Hospital, university and testing laboratories need a rack of 96 filtered pipette tips for doses of 100 to 1,000 µL. The user opens the lid with one hand, presses a single or multichannel pipette into the tips, draws and dispenses, then ejects the used tips into a bin. The filter keeps aerosol out of the pipette.

The lid must stay attached and stay open by itself. Users want to see how many tips are left without opening the rack, and to reload all 96 at once into the same box. Tips must stay in place if the closed rack is turned over.

Racks are irradiated after packing, used at 4 to 40 °C, and wiped with 70% ethanol or bleach. The emptied box is also autoclaved at 121 °C. This is a cheap consumable, so cost weighs heavily, but a leaking tip spoils a result.

| Item | Target or limit |
|---|---|
| Volume | 500,000 racks a year |
| Tip layout | 12 × 8 on 9 mm centres |
| Room below the filter | at least 1,200 µL |
| Reach | 60 mm through an 8 mm opening |
| Pipette ends to fit | cylinder, 7.26 mm; cone, 6.8 mm at its end, widening 0.07 mm per mm |
| Pipette ejector | ring 7.6 to 8.9 mm in diameter, resting 10 mm above the pipette's end; 8 mm stroke |
| Push to seat one tip | 9 N at most |
| Push to eject one tip | 15 N at most |
| Twelve tips pressed at once | 240 N in total |
| Foot, for robot nests | microplate outline 127.76 × 85.48 mm, flange 2.41 mm high |
| Closed size over everything | 105 mm front to back, 115 mm high |
| Loaded mass | 180 g at most |
| Lid | opens at least 180°; finger force 5 N at most |

---

The tip sets everything else, so I start there and build the box around it.

**A seal that a hand can push on**

The tip must grip a 7.26 mm cylinder, and also a cone. The plain answer is a smooth bore with a light press over its whole length. I try 0.08 mm of press on the diameter, a 0.33 mm wall and polypropylene at about 1,300 MPa. The contact pressure is 1,300 × 0.33 × 0.04 / 3.75² = 1.2 MPa. Over 9 mm of shaft, with friction of 0.2, that takes 1.2 × π × 7.26 × 9 × 0.2 = 49 N. Nobody will accept that.

So I seal on one narrow band of 7.18 mm, 3 mm below the mouth, and keep the rest of the bore, down to the shaft's end, at the shaft's size or larger. A narrow band stretches only about 1.7 mm of tube, and with the 0.33 mm wall the same sum gives 9 to 10 N. The outer ribs add a little, so I would have to count on 10 N, 1 N over the target. Less press would cure it, but 0.08 mm is already small beside moulding variation. So the wall at the band is 0.28 mm instead, which gives about 10 × 0.28 / 0.33 = 8.5 N. That is close to the limit for a guessed friction, and the band then also presses less hard on the shaft. At 4 °C polypropylene is about a third stiffer, which makes it 11 N, so the band's press or wall must still come down. Just under the lip, the wall between the ribs is down to about 0.2 mm. So trial mouldings must show that the thin wall fills, goes on with 9 N at most and doesn't leak on either pipette end.

With the cone seated 9 mm deep, its diameter at the band is 6.8 + 0.07 × 6 = 7.22 mm, which leaves 0.04 mm of press. The same band serves both.

A hard push must not wedge the tip further on. Eight ribs inside the bore, 9 mm down, stop the cylinder's end. They reach in to 6.7 mm, so they catch the cylinder by 0.28 mm a side but the cone by only 0.05 mm. The cone therefore relies mostly on its taper.

The band's height also suits the ejector. The ring travels 1 mm to reach the lip, and after 6.5 mm more the shaft's end has left the band. That makes 7.5 mm of the 8 mm stroke.

The filter sits below the stop, in a seat tapering from 6.6 to 6.5 mm. I buy a porous polyethylene plug, 6.7 × 4 mm, which wedges there. Below it the bore is three tapering lengths of 47, 1,161 and 185 µL, about 1,390 µL together. The barrel is 70 mm long below its shoulder and 7 mm wide at most, which covers the reach.

**Hanging 96 tips under a 240 N push**

Tips could stand on their points or hang from a shoulder. Standing, the 0.27 mm outlet wall would take the mounting push, so they hang. The 240 N on a row of twelve is 20 N a tip. The shoulder bears on a ring from 7.1 to 7.7 mm in diameter, 7 mm², so it sees 2.9 MPa.

The holes belong in a separate deck, because a reload must bring 96 tips at once into an old box. The deck is 7 mm thick and cored from below, leaving sleeves about 1.2 mm thick round the holes. Each sleeve guides its barrel with 0.1 mm of play over 6.6 mm. At worst a tip's mouth leans 0.29 mm aside, and the 8.2 mm mouth still catches a 7.26 mm shaft that is 0.47 mm off.

I check the deck as a strip across the 70.6 mm between its long ledges. A middle row gives 240 × 30.8 × 39.8 / 70.6 = 4,170 N·mm. On the line through the holes only 24.8 mm of plastic is left, 6.6 mm deep, so the stress is about 23 MPa. Polypropylene yields near 30 MPa, but about a quarter lower at 40 °C, which leaves nothing spare. The short ledges help; unless working them in shows a margin, the deck must be deeper. This needs a test, and so does the sag, which I estimate at just under 1 mm.

**Ledges without thick walls**

The box needs a wide foot, a narrower rim and a ledge inside. A 2.7 mm step on the inside of a straight wall would make that wall 3.7 mm thick below it, and cooling time grows with the square of thickness. Instead I fold the 1 mm wall inward between posts. The roof of each arch is then the ledge, and the deck's push runs straight down the wall beneath. There are two 70 mm arches on the long sides and four of 17 mm on the short sides. Seven ribs on each long wall stand between the tip columns and keep it from buckling. A rib in each corner post also seats the deck.

Arches open down to the table would interrupt the foot's outline. Only six feet would carry it: four corners and the middle of each short side. A nest that locates on the middle of a long side would find nothing there. So the flange runs on across the arches, and the slides close above it. It is cored from below to 1 mm, which keeps its price to 2 g, and the folded wall still reaches the table behind it.

Pairs of prongs lead the deck into slots in the ledges. On each long side a squeeze tab hooks 0.45 mm under the ledge; pinching both tabs frees the deck.

**A lid that folds right back**

A living hinge would save a joint. But moulded open, the 29 mm deep lid would lie beside the rim, in the way of the slide that forms the rear arch. A pin is one more piece to fit. I use two 2.6 mm balls on the base that snap into sockets on the lid. Their axis lies 45 mm behind the box's centre, so the lid swings 204° and rests against the base.

In front, a 0.9 mm tab hangs from the lid and hooks 0.9 mm under a catch. The catch stands 0.25 mm in front of the lid's wall and holds that wall back, so the tab has to bend. I estimate 2.1 N at the finger to release it. The lever is 13.3 mm, and beside the window 11.4 mm of tab is left, so the stress is 2.1 × 13.3 / (11.4 × 0.9² / 6) = 18 MPa. That is about where polypropylene stops springing back fully. Pulled much further, the tab will whiten at the window's corners. A full 2.9 N pull already gives 25 MPa, so the tab needs a stop, which isn't in the model yet.

**Material and moulding**

Polystyrene is clearer, but it softens below 121 °C, and the collar's 1.1% stretch would put it near breaking. Base, deck, lid and tip are all medical polypropylene, in a grade stabilised for radiation. Base and lid are translucent.

All four are injection moulded. A 64-cavity tip tool needs 750,000 shots a year, or about 1,700 hours at 8 s each. One cavity each is enough for the box parts: 500,000 shots at 15 s take about 2,100 hours. The base has four slides for its arches. The lid has one for the clasp and one for each socket. The deck needs none, because its barbs form between steel faces that close on each other at 4°. The tip is gated twice in the lip, away from the seal. The band's press and the deck's guide play would both be lost in a general 0.1 mm moulding tolerance, so their core pins must be sized from the first mouldings.

Assembly runs upward: snap the deck into the base, drop in the tips, press in the filters, clip on the lid and shut it. Then the rack is packed and irradiated.

**Check against the brief**

- Layout: met, 12 × 8 at 9 mm.
- Room below the filter: met, 1,390 µL.
- Aerosol: not shown; the supplier must give the plug's retention.
- Reach: met, 70 mm at 7 mm diameter.
- Pipette ends: both fit on paper. Sealing is to be tested, above all on the cone.
- Ejector stroke: met, 7.5 mm of 8 mm.
- Seating push: about 8.5 N expected against 9 N, but missed at 4 °C with 11 N; to be changed and tested.
- Ejecting push: about 8.5 N expected; to be tested.
- Twelve tips at once: sized for 240 N, without margin at 40 °C; to be worked out and tested.
- Foot: met, 127.76 × 85.48 mm and 2.41 mm high, with the flange running all round.
- Closed size: met, 93.1 mm front to back and 104 mm high. The clasp overhangs the foot by 2.4 mm and the hinge by 5.3 mm, which matters where nests stand close.
- Mass: met, about 152 g. Tips and filters are 96 × (0.60 + 0.09) = 66 g, and the box is the rest.
- Lid angle: met, 204°; the lid stays attached and its weight keeps it open.
- Finger force: 2 to 3 N to open and about 4.4 N to close expected; to be tested. Closing takes about 5.9 N at 4 °C, a miss, so the tab must be thinner or its hook must bite less. Opening with one hand isn't shown: the thumb must brace a rack of only 1.5 N, which has to be tried.
- Turned over: met. The roof is 3.4 mm above the tips, whose barrels reach 70 mm below their shoulders, so none can leave its hole.
- Reloading and seeing the tips: reloading is met by the snap-in deck; whether clear tips can be counted through the translucent box must be judged on mouldings.
- Wiping, irradiation and autoclaving: material chosen for them; to be tested. Filters stay out of the autoclave.
- Volume: met for moulding, on the machine hours above; assembly, with 48 million filters a year, must still be timed.
- Cost: not costed; pieces, tools and assembly must be priced before release.

**Open points**

- Tip: the 0.28 mm wall at the band is unproven, and too stiff at 4 °C. This holds up the tip's release until it has been moulded and has passed its push and leak tests.
- Deck: it has no margin under 240 N at 40 °C, unless the short ledges prove to give one.
- Lid: the clasp closes too hard at 4 °C, and its tab lacks a stop.

design.py (build123d, millimetres) builds the pieces and their assembly, and ends with product, the parts list, where each made piece names the folder of its shop programs. Its other words: bodies: what moves as one, the first standing still; joins: how the copies of a body hold; joints: a tree, each at 0 in the pose drawn; after: joints that move first; holds_by: the pair that keeps a setting, or hand, or load; stops: copies that meet at the end of a range; order: each copy with the way it comes from, and how far; show: about six seconds of the product at work; comes_out: pulls right out; limbs: a latch, tab or flap that bends as part of its piece; carries: the load of its use; yearly: how many are made in a year; spec: the ratings, loads, sizes and flows of such a product.

FILE: design.py
"""Rack of 96 filtered 1000 µL pipette tips: base, snap-in deck, hinged lid, tips and filters."""

from math import radians, tan

from build123d import *


COLUMNS, ROWS, PITCH = 12, 8, 9  # SBS 96-well grid
WALL, DRAFT, SIDE_DRAFT = 1, 0.6, 2
SHUT_OFF = 4  # degrees, of edges along which a mould's halves shut on each other
LEAN, SHUT_LEAN = tan(radians(DRAFT)), tan(radians(SHUT_OFF))
PLAY, LATCH_PLAY, LAND = 0.2, 0.25, 0.5

# Base
FOOT_L, FOOT_W, FOOT_H, FOOT_R = 127.76, 85.48, 2.41, 3.2  # SBS footprint and flange
RIM_L, RIM_W, RIM_R, RIM_Z = 114, 78, 2.5, 78
SEAT_Z = 77
ARCH_Z, ARCH_BEVEL = SEAT_Z - WALL, 2.5
FOOT_LEDGE, FOOT_EDGE_R = 1.3, 1.4  # an SBS flange is 1.27 wide at least
FLARE_L, FLARE_Z = FOOT_L - 2 * FOOT_LEDGE, 33
HOLLOW_W, HOLLOW_Z = 10.4, 24  # the flared feet are cored from below
BAY_DEPTH, BAY_R, BAY_REACH = 2.7, 1.3, 14
LONG_BAY, SHORT_BAY, SHORT_BAY_Y = 70, 17, 16
SIDES = [Rot(Z=a) for a in (0, 180)]
BAYS = [(LONG_BAY, side * Pos(0, RIM_W / 2)) for side in SIDES]
BAYS += [(SHORT_BAY, Rot(Z=a) * Pos(s * SHORT_BAY_Y, RIM_L / 2)) for a in (90, 270) for s in (-1, 1)]
BASE_RIBS, BASE_RIB_Z, BASE_RIB_T, BASE_RIB_DEPTH, RIB_DRAFT = 7, 68, 1.5, 3.5, 0.5  # thickness and depth at the floor
POST_RIB_X, POST_RIB_T, POST_RIB_DEPTH = 5 * PITCH, 1.7, 2.5
WELL_D, WELL_WALL, WELL_H, WELL_DRAFT = 7.8, 0.6, 1, 5
FLOOR_R, RIM_LEAD = 0.4, 0.4
CATCH_W, CATCH_T, CATCH_Y, CATCH_Z, CATCH_TOP = 6.6, 1, 41.5, 73, 79.5
NOSE_Y, NOSE_H, CATCH_LEAD = 42.6, 3.5, 1.5
BRACKET_T, BRACKET_Z, BRACKET_H = 1, 74.5, 11

# Ball hinge
HINGE_X, HINGE_Y, HINGE_Z = 32, 45, 77  # the lugs' inner faces and the axis
BALL_D, BALL_PROUD, SOCKET_D = 2.6, 1.5, 2.8
LUG_T, LUG_R, EAR_T, EAR_R = 1.6, 2.5, 2, 3
ENTRY_ANGLE = 25  # of the groove that leads a ball to its socket
BALL_X = HINGE_X - BALL_PROUD + BALL_D / 2
LUG_NOTCH_X, LUG_NOTCH_H = (HINGE_X - PLAY, HINGE_X + LUG_T + PLAY), 3.5  # in the lid's edge

# Deck
DECK_L, DECK_W, DECK_H, DECK_R = 110, 74, 7, 1.5
FLANGE_IN, FLANGE_H = WALL + PLAY, 0.8
GUIDE_PLAY, COUNTERBORE_D, COUNTERBORE_H = 0.1, 8.4, 0.4
POCKET = 3.4  # cored between the sleeves
PRONG_X, PRONG_SPAN, PRONG_ROOT, PRONG_END, PRONG_H, PRONG_T = 26, 11, 4.5, 1.6, 5, 1
PRONG_POINT, PRONG_LEAD = 2, 1  # the point's length, and how far its edge slopes in
OUTER_BEVEL, INNER_BEVEL = 0.45, 0.2  # of the point's two faces
PRONGS = [side * Pos(s * PRONG_X, RIM_W / 2) for side in SIDES for s in (-1, 1)]
PRONGS += [place for width, place in BAYS if width == SHORT_BAY]
TAB_W, TAB_H, TAB_R = 14, 9.5, 2.4
TAB_Y, TAB_T, TAB_Z, TAB_GAP, RECESS_Y = 37.6, 0.8, 1.4, 1, 36
WEB_W, WEB_T, WEB_Z, BUFFER_W, BUFFER_DEPTH = 4, 0.7, 5, 2, 2.5
LEG_W, LEG_T, LEG_DOWN, LEG_PLAY, BARB_W, BARB_BITE = 6, 1.2, 2.3, 0.1, 3.6, 0.45
NOTCH_Y = TAB_Y - LEG_PLAY
BARB_Y, BARB_Z = NOTCH_Y - BARB_BITE, -WALL - LATCH_PLAY
WEB_X = (TAB_W - WEB_W) / 2 - PLAY
BUFFER_Y = BARB_Y + BARB_Z * SHUT_LEAN  # the steel that forms the barb's top passes it

# Lid
LID_L, LID_W, LID_H, LID_R, LID_EDGE_R, LID_Z = 116.5, 80.5, 29, 3.75, 3, 75
LONG_RIBS, SHORT_RIBS, RIB_T, RIB_DEPTH = 4, 3, 0.5, 1.6
LEAD_ANGLE = 15  # inside the lower edge
CLASP_W, CLASP_END_W, CLASP_Y, CLASP_R, CLASP_SPLAY = 19, 9, 42.8, 2, 8
CLASP_T, SHELF_T = 0.9, 1.2  # the tab is thinner than its shelf, so that they share the bending
CLASP_TOP, CLASP_WAIST, CLASP_END = 3.5, -1, -13  # from the lid's lower edge
WINDOW_W, HOOK_BITE, HOOK_RAMP, HOOK_RIB_T, HOOK_PLAY = 7.6, 0.9, 5.5, 1.2, 0.15
CLASP_ROOT = CLASP_TOP - SHELF_T
HOOK_Y, HOOK_Z = NOSE_Y - HOOK_BITE, CATCH_Z - HOOK_PLAY - LID_Z
DOT_D, DOT_H, DOT_PITCH, DOT_Z = 1.6, 0.5, 4, -8

# Pipette: the collar takes an LTS-type cylindrical shaft against a stop. The same band seals on the universal
# "tip cone 1000" (6.8 at its end, widening 0.07 a mm, seated 9 deep with 0.04 of press)
CONE_END_D, CONE_TAPER, CONE_PRESS, STOP_DEPTH = 6.8, 0.07, 0.04, 9
SEAL_SQUEEZE, SEAL_DEPTH, SEAL_W, SEAL_LAND = 0.08, 3, 1.4, 0.2
SEAL_D = CONE_END_D + CONE_TAPER * (STOP_DEPTH - SEAL_DEPTH) - CONE_PRESS
SHAFT_D = SEAL_D + SEAL_SQUEEZE

# Tip: heights from the shoulder
HEAD_H, LIP_D, LIP_H, CREST_D, SHOULDER_D = 16, 8.7, 1, 8.55, 8.2  # the last two over the ribs
COLLAR_D, NECK_D = 7.75, 7.7  # between the ribs; leaves a wall of 0.28 at the seal
TIP_L, POINT_L, BARREL_D, WAIST_D = 86, 23, 7, 6
MOUTH_D, THROAT_D, BORE_D = 8.2, 7.4, 7.3
TIP_RIBS, TIP_RIB_T, STOP_RIB_T, STOP_D, STOP_SLOPE, FUNNEL_H = 8, 0.7, 1, 6.7, 30, 1.5
SEAT_D, SEAT_END_D, BARREL_WALL, OUTLET_D = 6.6, 6.5, 0.45, 0.8
OUTLET_WALL = 0.27
FILTER_D, FILTER_H, FILTER_Z = 6.7, 4, 1.5  # the porous plug wedges in its seat, above 1390 µL of room

# Use
LID_OPEN, LID_AJAR, CLASP_PULL, TAB_SQUEEZE = 204, 4, 16, 7  # degrees
TIP_LIFT, DECK_LIFT = 90, 70
TIP_TURN = 45  # as loaded, the gate scars on the lips face the grid's diagonal
MOUNT_N, STOP_N = 8.5, 20  # slides one tip onto the pipette; the push that ends on its stop

SHOULDER_Z = SEAT_Z + DECK_H - COUNTERBORE_H
GRID = [place.position for place in GridLocations(PITCH, PITCH, COLUMNS, ROWS)]
FROM_EDGE, TO_EDGE = (Align.CENTER, Align.MIN), (Align.CENTER, Align.MAX)


def downward(z):
    """A level sketch plane that extrudes downward."""
    return Plane((0, 0, z), x_dir=(-1, 0, 0), z_dir=(0, 0, -1))


def rim_outline(inset):
    with BuildSketch(mode=Mode.PRIVATE) as outline:
        RectangleRounded(RIM_L - 2 * inset, RIM_W - 2 * inset, RIM_R - inset)
    return outline.sketch


def bay(width, grow):
    """The arched recess between two posts, from the rim's edge; grown by a wall, it is that wall's inside."""
    with BuildPart(mode=Mode.PRIVATE) as recess:
        spread = grow + ARCH_Z * LEAN
        with BuildSketch(Pos(0, -BAY_DEPTH - spread)) as plan:
            back = width / 2 + spread
            mouth = back + BAY_REACH * tan(radians(SIDE_DRAFT))
            Polygon((-back, 0), (back, 0), (mouth, BAY_REACH), (-mouth, BAY_REACH), align=None)
            fillet(plan.vertices().group_by(Axis.Y)[0], BAY_R + grow)
        extrude(amount=ARCH_Z + grow, taper=DRAFT)
        for s in (-1, 1):
            spring_line = (s * (width / 2 + grow), 0, ARCH_Z - ARCH_BEVEL + grow / 2)
            split(bisect_by=Plane(spring_line, z_dir=(s, 0, 1)), keep=Keep.BOTTOM)
    return recess.part


def bays(grow):
    return [place * bay(width, grow) for width, place in BAYS]


def base_hollows():
    """The room for the tips, and the recess under the floor."""
    with BuildPart(mode=Mode.PRIVATE) as hollows:
        with BuildSketch(downward(RIM_Z)):
            add(rim_outline(WALL))
        extrude(amount=RIM_Z - FOOT_H, taper=DRAFT)
        with BuildSketch():
            RectangleRounded(FOOT_L - 2 * WALL, FOOT_W - 2 * WALL, FOOT_R - WALL)
        extrude(amount=FOOT_H - WALL, taper=DRAFT)
        add(bays(WALL), mode=Mode.SUBTRACT)
        room = hollows.solids().sort_by(SortBy.VOLUME)[-1]
        fillet(room.faces().sort_by(Axis.Z)[0].edges(), FLOOR_R)
    return hollows.part


def make_base():
    with BuildPart() as base:
        # Foot flange, flared posts and the bays between them
        with BuildSketch():
            RectangleRounded(FOOT_L, FOOT_W, FOOT_R)
        extrude(amount=FOOT_H)
        with BuildSketch(Plane.YZ) as section:
            Rectangle(FOOT_W, FOOT_H, align=FROM_EDGE)
            fillet(section.vertices().group_by(Axis.Y)[-1], FOOT_EDGE_R)
        extrude(amount=FOOT_L, both=True, mode=Mode.INTERSECT)
        inset = (RIM_Z - FOOT_H) * LEAN
        with BuildPart():
            with BuildSketch(Plane.XY.offset(FOOT_H)):
                RectangleRounded(FLARE_L, RIM_W - 2 * inset, RIM_R - inset)
            for z in (FLARE_Z, RIM_Z):
                with BuildSketch(Plane.XY.offset(z)):
                    add(rim_outline((RIM_Z - z) * LEAN))
            loft(ruled=True)
            add(bays(0), mode=Mode.SUBTRACT)
        hollows = base_hollows()
        add(hollows, mode=Mode.SUBTRACT)

        # The flange runs on across the bays, where it is cored from below
        with BuildPart(mode=Mode.SUBTRACT):
            add(bays(0))
            with BuildSketch():
                RectangleRounded(FOOT_L - 2 * WALL, FOOT_W - 2 * WALL, FOOT_R - WALL)
            extrude(amount=FOOT_H - WALL, taper=DRAFT, mode=Mode.INTERSECT)
        chamfer(base.faces().sort_by(Axis.Z)[-1].inner_wires()[0].edges(), RIM_LEAD)

        # A wedge is cored out of each flared foot
        for z in (FOOT_H - WALL, HOLLOW_Z):
            post = RIM_L / 2 - (RIM_Z - z) * LEAN
            gap = (FLARE_L / 2 - post) * (FLARE_Z - z) / (FLARE_Z - FOOT_H) - WALL
            with BuildSketch(Pos(post + gap / 2, 0, z)):
                Rectangle(gap, HOLLOW_W - 2 * z * LEAN)
        wedge = loft(mode=Mode.PRIVATE)
        with GridLocations(0, 2 * SHORT_BAY_Y, 1, 3), PolarLocations(0, 2):
            add(wedge, mode=Mode.SUBTRACT)

        # Ribs between the tip columns keep the long walls from buckling
        with BuildSketch(Plane.XY.offset(FOOT_H)):
            with GridLocations(PITCH, RIM_W - 2 * (BAY_DEPTH + inset) - BASE_RIB_DEPTH, BASE_RIBS, 2):
                Rectangle(BASE_RIB_T, BASE_RIB_DEPTH + 2 * WALL)
        add(extrude(amount=BASE_RIB_Z - FOOT_H, taper=RIB_DRAFT, mode=Mode.PRIVATE) - bays(0))

        # A rib in each corner post rises to the deck and seats it
        with BuildSketch(Plane.XY.offset(FOOT_H)):
            with GridLocations(2 * POST_RIB_X, RIM_W - 2 * inset + WALL - POST_RIB_DEPTH, 2, 2):
                Rectangle(POST_RIB_T, POST_RIB_DEPTH + 3 * WALL)
        add(extrude(amount=SEAT_Z - FOOT_H, taper=RIB_DRAFT, mode=Mode.PRIVATE) & hollows)

        # A drip well under each tip
        with BuildSketch(Plane.XZ):
            with Locations(((WELL_D - WELL_WALL) / 2, FOOT_H)):
                Trapezoid(WELL_WALL, WELL_H, 90 - WELL_DRAFT, align=FROM_EDGE)
        well = revolve(axis=Axis.Z, mode=Mode.PRIVATE)
        with Locations(GRID):
            add(well)

        # Slots in the ledge for the deck's prongs, and a notch in the rim for each tab's leg
        with BuildSketch(Plane.XY.offset(ARCH_Z)):
            with Locations([place * Pos(0, -WALL) for place in PRONGS]):
                Rectangle(PRONG_SPAN + 2 * PLAY, BAY_DEPTH - WALL, align=TO_EDGE)
            with Locations([side * Pos(0, NOTCH_Y) for side in SIDES]):
                Rectangle(CATCH_W, BAY_DEPTH, align=FROM_EDGE)
        extrude(amount=RIM_Z - ARCH_Z, mode=Mode.SUBTRACT)

        # The catch rises through the clasp's window and holds the lid's wall in, so that the clasp itself must bend
        with BuildSketch(Plane.YZ):
            heel = CATCH_T - CATCH_Y
            Polygon((heel, CATCH_Z), (heel, CATCH_TOP - CATCH_LEAD), (LAND - CATCH_Y, CATCH_TOP), (-CATCH_Y, CATCH_TOP),
                    (-CATCH_Y, CATCH_Z + NOSE_H), (-NOSE_Y, CATCH_Z + LAND), (-NOSE_Y, CATCH_Z), align=None)
        extrude(amount=CATCH_W / 2, both=True)

        # Two brackets carry it, passing under the deck's tab and the lid's edge
        with BuildPart():
            back, foot = BAY_DEPTH + (WALL - RIM_W) / 2, BRACKET_Z - BRACKET_H
            with BuildSketch(Plane.YZ):
                Polygon((back, foot), (back, ARCH_Z), (-NOTCH_Y, ARCH_Z), (-NOTCH_Y, BRACKET_Z), (-CATCH_Y, BRACKET_Z),
                        (-CATCH_Y, CATCH_Z), align=None)
            extrude(amount=CATCH_W / 2, both=True)
            with BuildSketch(Pos(0, back, foot)):
                Rectangle(CATCH_W - 2 * BRACKET_T, BAY_REACH)
            extrude(amount=ARCH_Z - foot, taper=DRAFT, mode=Mode.SUBTRACT)

        # Hinge lugs, each with a ball on its inner face
        with BuildSketch(Plane.YZ.offset(HINGE_X)):
            root, edge = RIM_W / 2 - BAY_DEPTH - WALL / 2, RIM_W / 2
            Polygon((root, HINGE_Z - LUG_R), (HINGE_Y, HINGE_Z - LUG_R), (HINGE_Y, HINGE_Z + LUG_R),
                    (edge, RIM_Z), (edge - WALL / 2, RIM_Z), (edge - WALL / 2, ARCH_Z), (root, ARCH_Z), align=None)
            with Locations((HINGE_Y, HINGE_Z)):
                Circle(LUG_R)
        lug = extrude(amount=LUG_T)
        with Locations(Pos(BALL_X, HINGE_Y, HINGE_Z) * Rot(Y=90)):
            ball = Sphere(BALL_D / 2, mode=Mode.PRIVATE)
        ball = split(ball, Plane.YZ.offset(HINGE_X), Keep.BOTTOM, mode=Mode.ADD)
        mirror([lug, ball], Plane.YZ)
    return base.part


def squeeze_tab():
    """A rocker on two webs. Its barb hooks under the base's ledge; pinching its ear swings the barb out."""
    with BuildPart(mode=Mode.PRIVATE) as tab:
        toe = (TAB_Y + PLAY, -LEG_DOWN)
        with BuildSketch(Plane.YZ):
            Polygon(toe, (TAB_Y + TAB_T, -LEG_DOWN), (TAB_Y + LEG_T, BARB_Z), (TAB_Y + TAB_T, TAB_H),
                    (TAB_Y + (TAB_H - WEB_Z) * LEAN, TAB_H), (TAB_Y, WEB_Z), (TAB_Y, BARB_Z), align=None)
        extrude(amount=TAB_W / 2, both=True)
        with BuildSketch(Plane.XZ) as face:
            with Locations((0, TAB_Z)):
                Trapezoid(TAB_W, TAB_H - TAB_Z, 90 - DRAFT, align=FROM_EDGE)
                Trapezoid(LEG_W, TAB_Z + LEG_DOWN, 90 - SHUT_OFF, rotation=180, align=FROM_EDGE)
            fillet(face.vertices().group_by(Axis.Y)[-1], TAB_R)
        extrude(amount=-RIM_W, mode=Mode.INTERSECT)
        with BuildSketch(Plane.YZ):
            Polygon(toe, (TAB_Y + PLAY, BARB_Z), (BARB_Y, BARB_Z), (BARB_Y, BARB_Z - PLAY), align=None)
        extrude(amount=BARB_W / 2, both=True)
        with BuildSketch(Pos(0, RECESS_Y - PLAY, WEB_Z)):
            with GridLocations(2 * WEB_X, 0, 2, 1):
                Rectangle(WEB_W, TAB_Y - RECESS_Y + 2 * PLAY, align=FROM_EDGE)
        extrude(amount=WEB_T / 2, both=True)
    return tab.part


def deck_pockets():
    """What is cored out from below: the room between the sleeves, a wall short of the tabs' recesses."""
    with BuildPart(mode=Mode.PRIVATE) as pockets:
        with BuildSketch():
            with GridLocations(PITCH, PITCH, COLUMNS + 1, ROWS + 1):
                Rectangle(POCKET, POCKET, rotation=45)
            Rectangle(DECK_L - 2 * WALL, DECK_W - 2 * WALL, mode=Mode.INTERSECT)
            with Locations([side * Pos(0, RECESS_Y - WALL) for side in SIDES]):
                Rectangle(3 * PITCH, WALL, align=FROM_EDGE, mode=Mode.SUBTRACT)
        extrude(amount=DECK_H - WALL, taper=DRAFT)
    return pockets.part


def make_deck():
    with BuildPart() as deck:
        # Cored plate, with a flange that lies inside the base's rim
        with BuildSketch():
            RectangleRounded(DECK_L, DECK_W, DECK_R)
        extrude(amount=DECK_H, taper=DRAFT)
        with BuildSketch():
            add(rim_outline(FLANGE_IN))
        extrude(amount=FLANGE_H, taper=DRAFT)

        # A squeeze tab in a recess on each long side; a buffer behind its ear takes a hard pinch
        with BuildSketch(downward(DECK_H)):
            with Locations([side * Pos(0, RECESS_Y) for side in SIDES]):
                Rectangle(TAB_W + 2 * TAB_GAP, BAY_DEPTH, align=FROM_EDGE)
        extrude(amount=DECK_H, taper=DRAFT, mode=Mode.SUBTRACT)
        with BuildSketch():
            with Locations([side * Pos(0, BUFFER_Y) for side in SIDES]):
                Rectangle(BUFFER_W, BUFFER_DEPTH, align=TO_EDGE)
        extrude(amount=TAB_H, taper=DRAFT)
        add(deck_pockets(), mode=Mode.SUBTRACT)
        with Locations(SIDES):
            add(squeeze_tab())

        # Pairs of pointed prongs lead the deck into the base's slots
        with BuildPart(mode=Mode.PRIVATE) as prongs:
            edge, knee = PRONG_SPAN / 2, PRONG_POINT - PRONG_H
            with BuildSketch(Plane.XZ.offset(FLANGE_IN)):
                Polygon((edge, 0), (edge - PRONG_ROOT, 0), (edge - PRONG_END, -PRONG_H), (edge - PRONG_LEAD, -PRONG_H),
                        (edge + knee * LEAN, knee), align=None)
                mirror(about=Plane.YZ)
            extrude(amount=PRONG_T)
            split(bisect_by=Plane((0, -FLANGE_IN, knee), z_dir=(0, -PRONG_POINT, OUTER_BEVEL)))
            split(bisect_by=Plane((0, -FLANGE_IN - PRONG_T, knee), z_dir=(0, PRONG_POINT, INNER_BEVEL)))
        with Locations(PRONGS):
            add(prongs.part)

        # Each hole: a sloping counterbore, the ledge for the tip's shoulder, and a guiding sleeve
        with BuildSketch(Plane.XZ):
            ledge, guide = DECK_H - COUNTERBORE_H, (BARREL_D + GUIDE_PLAY) / 2
            Polygon((0, 0), (guide - ledge * LEAN, 0), (guide, ledge), ((SHOULDER_D + GUIDE_PLAY) / 2, ledge),
                    (COUNTERBORE_D / 2, DECK_H), (0, DECK_H), align=None)
        hole = revolve(axis=Axis.Z, mode=Mode.PRIVATE)
        with Locations(GRID):
            add(hole, mode=Mode.SUBTRACT)
    return deck.part


def clasp_y(z, depth=0):
    """A place in the splayed clasp, so deep behind its face."""
    return depth - CLASP_Y - (CLASP_TOP - z) * tan(radians(CLASP_SPLAY))


def clasp():
    """The tab in front of the lid, on its shelf: window, hook, three lead-in ribs and three grip dots."""
    with BuildPart(mode=Mode.PRIVATE) as tab:
        with BuildSketch(Plane.YZ) as section:
            root = (WALL - LID_W) / 2
            knee, crook = (-CLASP_Y, CLASP_TOP), (clasp_y(CLASP_ROOT, CLASP_T), CLASP_ROOT)
            Polygon((root, CLASP_TOP), knee, (clasp_y(CLASP_END), CLASP_END), (clasp_y(CLASP_END, CLASP_T), CLASP_END),
                    crook, (root, CLASP_ROOT), align=None)
            fillet(section.vertices().sort_by_distance(knee)[0], CLASP_R)
            fillet(section.vertices().sort_by_distance(crook)[0], CLASP_R - CLASP_T)
        extrude(amount=CLASP_W / 2, both=True)
        with BuildSketch(Plane.XZ) as face:
            half = [(CLASP_END_W / 2, CLASP_END), (CLASP_W / 2, CLASP_WAIST), (CLASP_W / 2, CLASP_TOP)]
            Polygon(*half, *[(-x, z) for x, z in reversed(half)], align=None)
            fillet(face.vertices().sort_by(Axis.Y)[:4], CLASP_R)
            with Locations((0, HOOK_Z)):
                Rectangle(WINDOW_W, CLASP_TOP - HOOK_Z, align=FROM_EDGE, mode=Mode.SUBTRACT)
        extrude(amount=LID_W, mode=Mode.INTERSECT)
        inner, foot = clasp_y(HOOK_Z, CLASP_T / 2), HOOK_Z - HOOK_RAMP
        with BuildSketch(Pos(0, inner, HOOK_Z)):
            Rectangle(WINDOW_W, -HOOK_Y - inner, align=FROM_EDGE)
        extrude(amount=-WALL)
        with BuildSketch(*[Plane.YZ.offset(k * (WINDOW_W - HOOK_RIB_T) / 2) for k in (-1, 0, 1)]):
            Polygon((clasp_y(foot, CLASP_T), foot), (-HOOK_Y, HOOK_Z - WALL), (inner, HOOK_Z - WALL), align=None)
        extrude(amount=HOOK_RIB_T / 2, both=True)
        with Locations([Pos(k * DOT_PITCH, clasp_y(DOT_Z, DOT_D / 2 - DOT_H), DOT_Z) * Rot(X=90) for k in (-1, 0, 1)]):
            Sphere(DOT_D / 2, arc_size1=0, align=None)
    return tab.part


def make_lid():
    with BuildPart() as lid:
        for inset, mode in ((0, Mode.ADD), (WALL, Mode.SUBTRACT)):
            with BuildPart(mode=mode) as shell:
                with BuildSketch():
                    RectangleRounded(LID_L - 2 * inset, LID_W - 2 * inset, LID_R - inset)
                extrude(amount=LID_H - inset, taper=DRAFT)
                fillet(shell.edges().group_by(Axis.Z)[-1], LID_EDGE_R - inset)
        with BuildSketch():
            RectangleRounded(LID_L - 2 * LAND, LID_W - 2 * LAND, LID_R - LAND)
        extrude(amount=RIM_Z - LID_Z, taper=LEAD_ANGLE, mode=Mode.SUBTRACT)

        # Upright ribs stiffen the walls; their lower ends stand on the base's rim
        with BuildPart():
            with BuildSketch(downward(LID_H)):
                height = LID_Z + LID_H - RIM_Z
                thick, deep = RIB_T + 2 * height * LEAN, 2 * (RIB_DEPTH + height * LEAN)
                with GridLocations(2 * PITCH, LID_W - 2 * WALL, LONG_RIBS, 2):
                    Rectangle(thick, deep)
                with GridLocations(LID_L - 2 * WALL, PITCH, 2, SHORT_RIBS):
                    Rectangle(deep, thick)
            extrude(amount=height, taper=DRAFT)
            add(shell.part, mode=Mode.INTERSECT)
        add(clasp())

        # Notches for the hinge lugs, and braced ears with the sockets and entry grooves for their balls
        axis_z = HINGE_Z - LID_Z
        with BuildSketch(Plane.XZ):
            near, far = LUG_NOTCH_X
            Polygon((near, 0), (far + LUG_NOTCH_H * SHUT_LEAN, 0), (far, LUG_NOTCH_H), (near, LUG_NOTCH_H), align=None)
            mirror(about=Plane.YZ)
        extrude(amount=LID_W, dir=(0, 1, 0), mode=Mode.SUBTRACT)
        with BuildSketch(Plane.YZ.offset(HINGE_X - PLAY)):
            root, top = (LID_W - WALL) / 2, axis_z + EAR_R
            Polygon((root, top), (root, 0), (LID_W / 2, 0), (HINGE_Y, axis_z - EAR_R), (HINGE_Y, top), align=None)
            with Locations((HINGE_Y, axis_z)):
                Circle(EAR_R)
        mirror(extrude(amount=-EAR_T), Plane.YZ)
        for z, thick, reach in ((top, EAR_T, HINGE_Y - root), (LID_H - LID_EDGE_R, WALL, LAND)):
            with BuildSketch(Pos(HINGE_X - PLAY - EAR_T / 2, root, z)):
                Rectangle(thick, reach, align=FROM_EDGE)
        mirror(loft(), Plane.YZ)
        with Locations([Pos(s * BALL_X, HINGE_Y, axis_z) * Rot(Y=90) for s in (-1, 1)]):
            Sphere(SOCKET_D / 2, mode=Mode.SUBTRACT)
        entry_x = HINGE_X - PLAY + SOCKET_D / 2
        with Locations([Pos(s * entry_x, HINGE_Y, axis_z) * Rot(Y=s * ENTRY_ANGLE) for s in (-1, 1)]):
            Cylinder(SOCKET_D / 2, 3 * EAR_R, mode=Mode.SUBTRACT)
    return lid.part


def make_tip():
    end, stop, seal, lip = HEAD_H - TIP_L, HEAD_H - STOP_DEPTH, HEAD_H - SEAL_DEPTH, HEAD_H - LIP_H
    waist, seat = end + POINT_L, stop - FUNNEL_H
    outside = [(OUTLET_D + 2 * OUTLET_WALL, end), (WAIST_D, waist), (BARREL_D, 0), (NECK_D, 0),
               (COLLAR_D, lip - LIP_H / 2), (LIP_D, lip), (LIP_D, HEAD_H)]
    inside = [(MOUTH_D, HEAD_H), (THROAT_D, lip), (BORE_D, seal + SEAL_W / 2),  # lead-in
              (SEAL_D, seal), (SEAL_D, seal - SEAL_LAND),  # sealing band
              (BORE_D, seal - SEAL_W / 2), (SHAFT_D, stop),  # steadies the shaft's end
              (SEAT_D, seat), (SEAT_END_D, FILTER_Z),  # tapered filter seat
              (BARREL_D - 2 * BARREL_WALL, 0), (WAIST_D - 2 * BARREL_WALL, waist), (OUTLET_D, end)]
    with BuildPart() as tip:
        with BuildSketch(Plane.XZ):
            Polygon(*[(d / 2, z) for d, z in outside + inside], align=None)
        revolve(axis=Axis.Z)

        # Ribs lead the melt and the ejector's push from lip to shoulder; the thin wall between them stretches round the shaft
        planes = [Plane.XZ.rotated((0, 0, k * 360 / TIP_RIBS)) for k in range(TIP_RIBS)]
        root = (THROAT_D + NECK_D) / 4
        with BuildSketch(*planes):
            Polygon((root, lip), (root, 0), (SHOULDER_D / 2, 0), (CREST_D / 2, lip), align=None)
        extrude(amount=TIP_RIB_T / 2, both=True)

        # Ribs inside are the shaft's depth stop; their sloping tops lead the filter in
        with BuildSketch(*planes):
            tops = [(r, stop + (r - SHAFT_D / 2) * tan(radians(STOP_SLOPE))) for r in (root, STOP_D / 2)]
            Polygon(*tops, (STOP_D / 2, seat), (root, seat), align=None)
        extrude(amount=STOP_RIB_T / 2, both=True)
    return tip.part


def make_filter():
    with BuildPart() as plug:
        with BuildSketch():
            Circle(FILTER_D / 2)
        extrude(amount=FILTER_H)
    return plug.part


if __name__ == "__main__":
    base, deck, lid, tip, plug = make_base(), make_deck(), make_lid(), make_tip(), make_filter()
    assembly = Compound(children=[
        Location((0, 0, 0)) * base,  # Base-1
        Location((0, 0, SEAT_Z)) * deck,  # Deck-1
        Location((0, 0, LID_Z)) * lid,  # Lid-1
        *[Location((p.X, p.Y, SHOULDER_Z), (0, 0, TIP_TURN)) * tip for p in GRID],  # Tip
        *[Location((p.X, p.Y, SHOULDER_Z + FILTER_Z)) * plug for p in GRID],  # Filter
    ])

TIPS, FILTERS = ([f"{name}-{n + 1}" for n in range(len(GRID))] for name in ("Tip", "Filter"))
UP = [0, 0, 1]
SHAFT = f"LTS-type cylindrical pipette shaft, rod {SHAFT_D:.2f}"
CLASP_GRIP = [0, clasp_y(CLASP_END + CLASP_R), LID_Z + CLASP_END + CLASP_R]
LID_GRIP = [0, LID_EDGE_R - LID_W / 2, LID_Z + LID_H]
TAB_GRIP = [0, -TAB_Y - TAB_T, SEAT_Z + TAB_H - WALL]
TAB_MIDDLE = (BUFFER_Y + BARB_Y) / 2 + 1  # of what rocks: tab and barb, without the buffer
TIP_MOUTH = [GRID[0].X, GRID[0].Y, SHOULDER_Z + HEAD_H]
product = {
    "name": "Rack of 96 filtered 1000 µL pipette tips",
    "yearly": 500000,
    "pieces": {
        "Base": {"folder": "base", "material": "PP medical", "finish": "frosted clear plastic"},
        "Deck": {"folder": "deck", "material": "PP medical", "finish": "#3f9be0 plastic"},
        "Lid": {"folder": "lid", "material": "PP medical", "finish": "frosted clear plastic"},
        "Tip": {"folder": "tip", "material": "PP medical", "finish": "clear"},
        "Filter": {"bought": f"porous sintered polyethylene filter plug {FILTER_D} x {FILTER_H}, hydrophobic",
                   "material": "UHMW-PE", "finish": "white plastic", "grams": 0.09},
    },
    "bodies": {"base": ["Base-1"], "lid": ["Lid-1"], "deck": ["Deck-1", *TIPS[1:], *FILTERS[1:]],
               "tip": ["Tip-1", "Filter-1"]},
    # The snap is the ball hinge, which turns and can be unclipped
    "joins": [["Lid-1", "Base-1", "snap"], *[[f, t, "press"] for f, t in zip(FILTERS, TIPS)],
              *[[t, "Deck-1", "rests"] for t in TIPS[1:]]],
    "limbs": [
        {"name": "clasp", "of": "Lid-1", "at": [0, clasp_y(CLASP_ROOT, CLASP_T / 2), LID_Z + CLASP_ROOT], "axis": [-1, 0, 0],
         "box": [[-CLASP_W / 2 - 1, clasp_y(CLASP_END) - 1, CLASP_END - 1],
                 [CLASP_W / 2 + 1, CATCH_T - CATCH_Y, CLASP_TOP - CLASP_R]],
         "range": [0, CLASP_PULL]},
        *[{"name": name, "of": "Deck-1", "at": [0, s * (RECESS_Y + TAB_Y) / 2, SEAT_Z + WEB_Z], "axis": [s, 0, 0],
           "box": [[-TAB_W / 2 - PLAY, s * TAB_MIDDLE - 1, -LEG_DOWN - 1], [TAB_W / 2 + PLAY, s * TAB_MIDDLE + 1, TAB_H + 1]],
           "range": [0, TAB_SQUEEZE], "after": {"lid": LID_OPEN}} for name, s in (("front tab", -1), ("rear tab", 1))],
    ],
    "joints": [
        # The clasp holds the lid only when shut; unlatched, it swings freely until it lies against the base
        {"name": "lid", "type": "hinge", "on": "base", "moves": "lid", "at": [0, HINGE_Y, HINGE_Z], "axis": [-1, 0, 0],
         "range": [0, LID_OPEN], "after": {"clasp": CLASP_PULL}, "holds_by": ["Lid-1", "Base-1"]},
        # The tabs' barbs hold the seated deck; once they are squeezed free, the hand carries it
        {"name": "deck", "type": "slide", "on": "base", "moves": "deck", "at": [0, 0, SEAT_Z], "axis": UP,
         "range": [0, DECK_LIFT], "comes_out": True, "holds_by": "hand",
         "after": {"lid": LID_OPEN, "front tab": TAB_SQUEEZE, "rear tab": TAB_SQUEEZE}},
        {"name": "tip", "type": "slide", "on": "deck", "moves": "tip", "at": [GRID[0].X, GRID[0].Y, SHOULDER_Z], "axis": UP,
         "range": [0, TIP_LIFT], "comes_out": True, "after": {"lid": LID_OPEN}},
    ],
    "stops": [
        {"joint": "lid", "at": 0, "between": ["Lid-1", "Base-1"]},
        {"joint": "lid", "at": LID_OPEN, "between": ["Lid-1", "Base-1"]},
        {"joint": "deck", "at": 0, "between": ["Deck-1", "Base-1"]},
        {"joint": "tip", "at": 0, "between": ["Tip-1", "Deck-1"]},
    ],
    "order": [
        {"put": ["Base-1"]},
        {"put": ["Deck-1"], "from": UP, "travel": 10},
        {"put": TIPS, "from": UP, "travel": TIP_LIFT},
        {"put": FILTERS, "from": UP, "travel": 20},
        {"put": ["Lid-1"], "from": UP, "travel": 45},  # clipped on at the hinge, then swung shut
    ],
    "show": [
        {"move": {"clasp": CLASP_PULL}, "seconds": 0.4},
        {"move": {"lid": LID_OPEN}, "seconds": 1.3},
        {"move": {"tip": TIP_LIFT, "clasp": 0}, "seconds": 1},
        {"move": {"tip": 0}, "seconds": 0.7},
        {"move": {"front tab": TAB_SQUEEZE, "rear tab": TAB_SQUEEZE}, "seconds": 0.2},
        {"move": {"deck": DECK_LIFT}, "seconds": 0.9},
        {"move": {"deck": 0}, "seconds": 0.7},
        {"move": {"front tab": 0, "rear tab": 0, "clasp": CLASP_PULL}, "seconds": 0.2},
        {"move": {"lid": 0}, "seconds": 1},
        {"move": {"clasp": 0}, "seconds": 0.2},
    ],
    "carries": [{"on": ["Deck-1"], "newtons": COLUMNS * STOP_N}],
    "spec": {
        "size": [FOOT_L, None, LID_Z + LID_H], "grams": 152,
        # The foot's flange follows the whole SBS outline, under the bays too
        "mates": [["Deck-1", "pitch 9"], ["Base-1", "SBS plate"]],
        # Ratings in use; without its filters the rack also bears autoclaving at 121 C
        "wetted": ["Tip-1"], "meets": ["water", "ethanol", "bleach"], "range_c": [4, 40],
        "acts": [
            {"act": "pull the clasp", "joint": "clasp", "from": 0, "to": CLASP_PULL, "grip": "Lid-1", "at": CLASP_GRIP,
             "hold": "Base-1", "by": ["Lid-1"], "curve": [[0, 0], [2, 0.1], [12, 2.1], [CLASP_PULL, 2.9]], "source": "worked"},
            {"act": "swing the lid open", "joint": "lid", "from": 0, "to": LID_OPEN, "grip": "Lid-1", "at": CLASP_GRIP,
             "hold": "Base-1", "by": [], "curve": [[0, 0.09], [63, 0], [153, -0.1], [LID_OPEN, -0.06]], "source": "worked"},
            {"act": "tip on", "mate": SHAFT, "grip": "Tip-1", "at": TIP_MOUTH, "hold": "Base-1", "by": ["Tip-1"],
             "curve": [[0, 0], [2.5, 0], [3.5, MOUNT_N], [STOP_DEPTH, MOUNT_N], [STOP_DEPTH + 0.1, STOP_N]], "source": "worked"},
            {"act": "lift a tip out", "joint": "tip", "from": 0, "to": TIP_LIFT, "grip": "Tip-1", "at": TIP_MOUTH,
             "hold": "Base-1", "by": [], "curve": [[0, 0.01], [TIP_LIFT, 0.01]], "source": "worked"},
            {"act": "tip eject", "mate": SHAFT, "grip": "Tip-1", "at": TIP_MOUTH, "by": ["Tip-1"],
             "curve": [[0, 0], [0.2, MOUNT_N], [5.5, MOUNT_N], [6.5, 0]], "source": "worked"},
            {"act": "squeeze the deck tabs", "joint": "front tab", "from": 0, "to": TAB_SQUEEZE, "grip": "Deck-1", "at": TAB_GRIP,
             "hold": "Base-1", "by": ["Deck-1"], "curve": [[0, 0], [TAB_SQUEEZE, 6]], "source": "worked"},
            {"act": "lift the deck out", "joint": "deck", "from": 0, "to": DECK_LIFT, "grip": "Deck-1", "at": TAB_GRIP,
             "hold": "Base-1", "by": [], "curve": [[0, 0.9], [DECK_LIFT, 0.9]], "source": "worked"},
            {"act": "press a refill in", "joint": "deck", "from": PRONG_H, "to": 0, "grip": "Deck-1", "at": TAB_GRIP,
             "hold": "Base-1", "by": [["front tab", "Base-1"], ["rear tab", "Base-1"]],
             "curve": [[PRONG_H, -0.9], [2, -0.9], [1.5, 1.3], [1.2, -0.5], [0.3, -0.5], [0, -0.9]], "source": "worked"},
            {"act": "swing the lid down", "joint": "lid", "from": LID_OPEN, "to": LID_AJAR, "grip": "Lid-1", "at": LID_GRIP,
             "hold": "Base-1", "by": [], "curve": [[LID_OPEN, 0.06], [153, 0.1], [63, 0], [LID_AJAR, -0.09]], "source": "worked"},
            {"act": "press until the clasp clicks", "joint": "lid", "from": LID_AJAR, "to": 0, "grip": "Lid-1", "at": LID_GRIP,
             "hold": "Base-1", "by": [["clasp", "Base-1"]],
             "curve": [[LID_AJAR, -0.09], [2.4, -0.09], [1.9, 0.1], [1.1, 3.5], [0.5, 4.4], [0.2, 3.6], [0, -0.09]],
             "source": "worked"},
        ],
    },
}
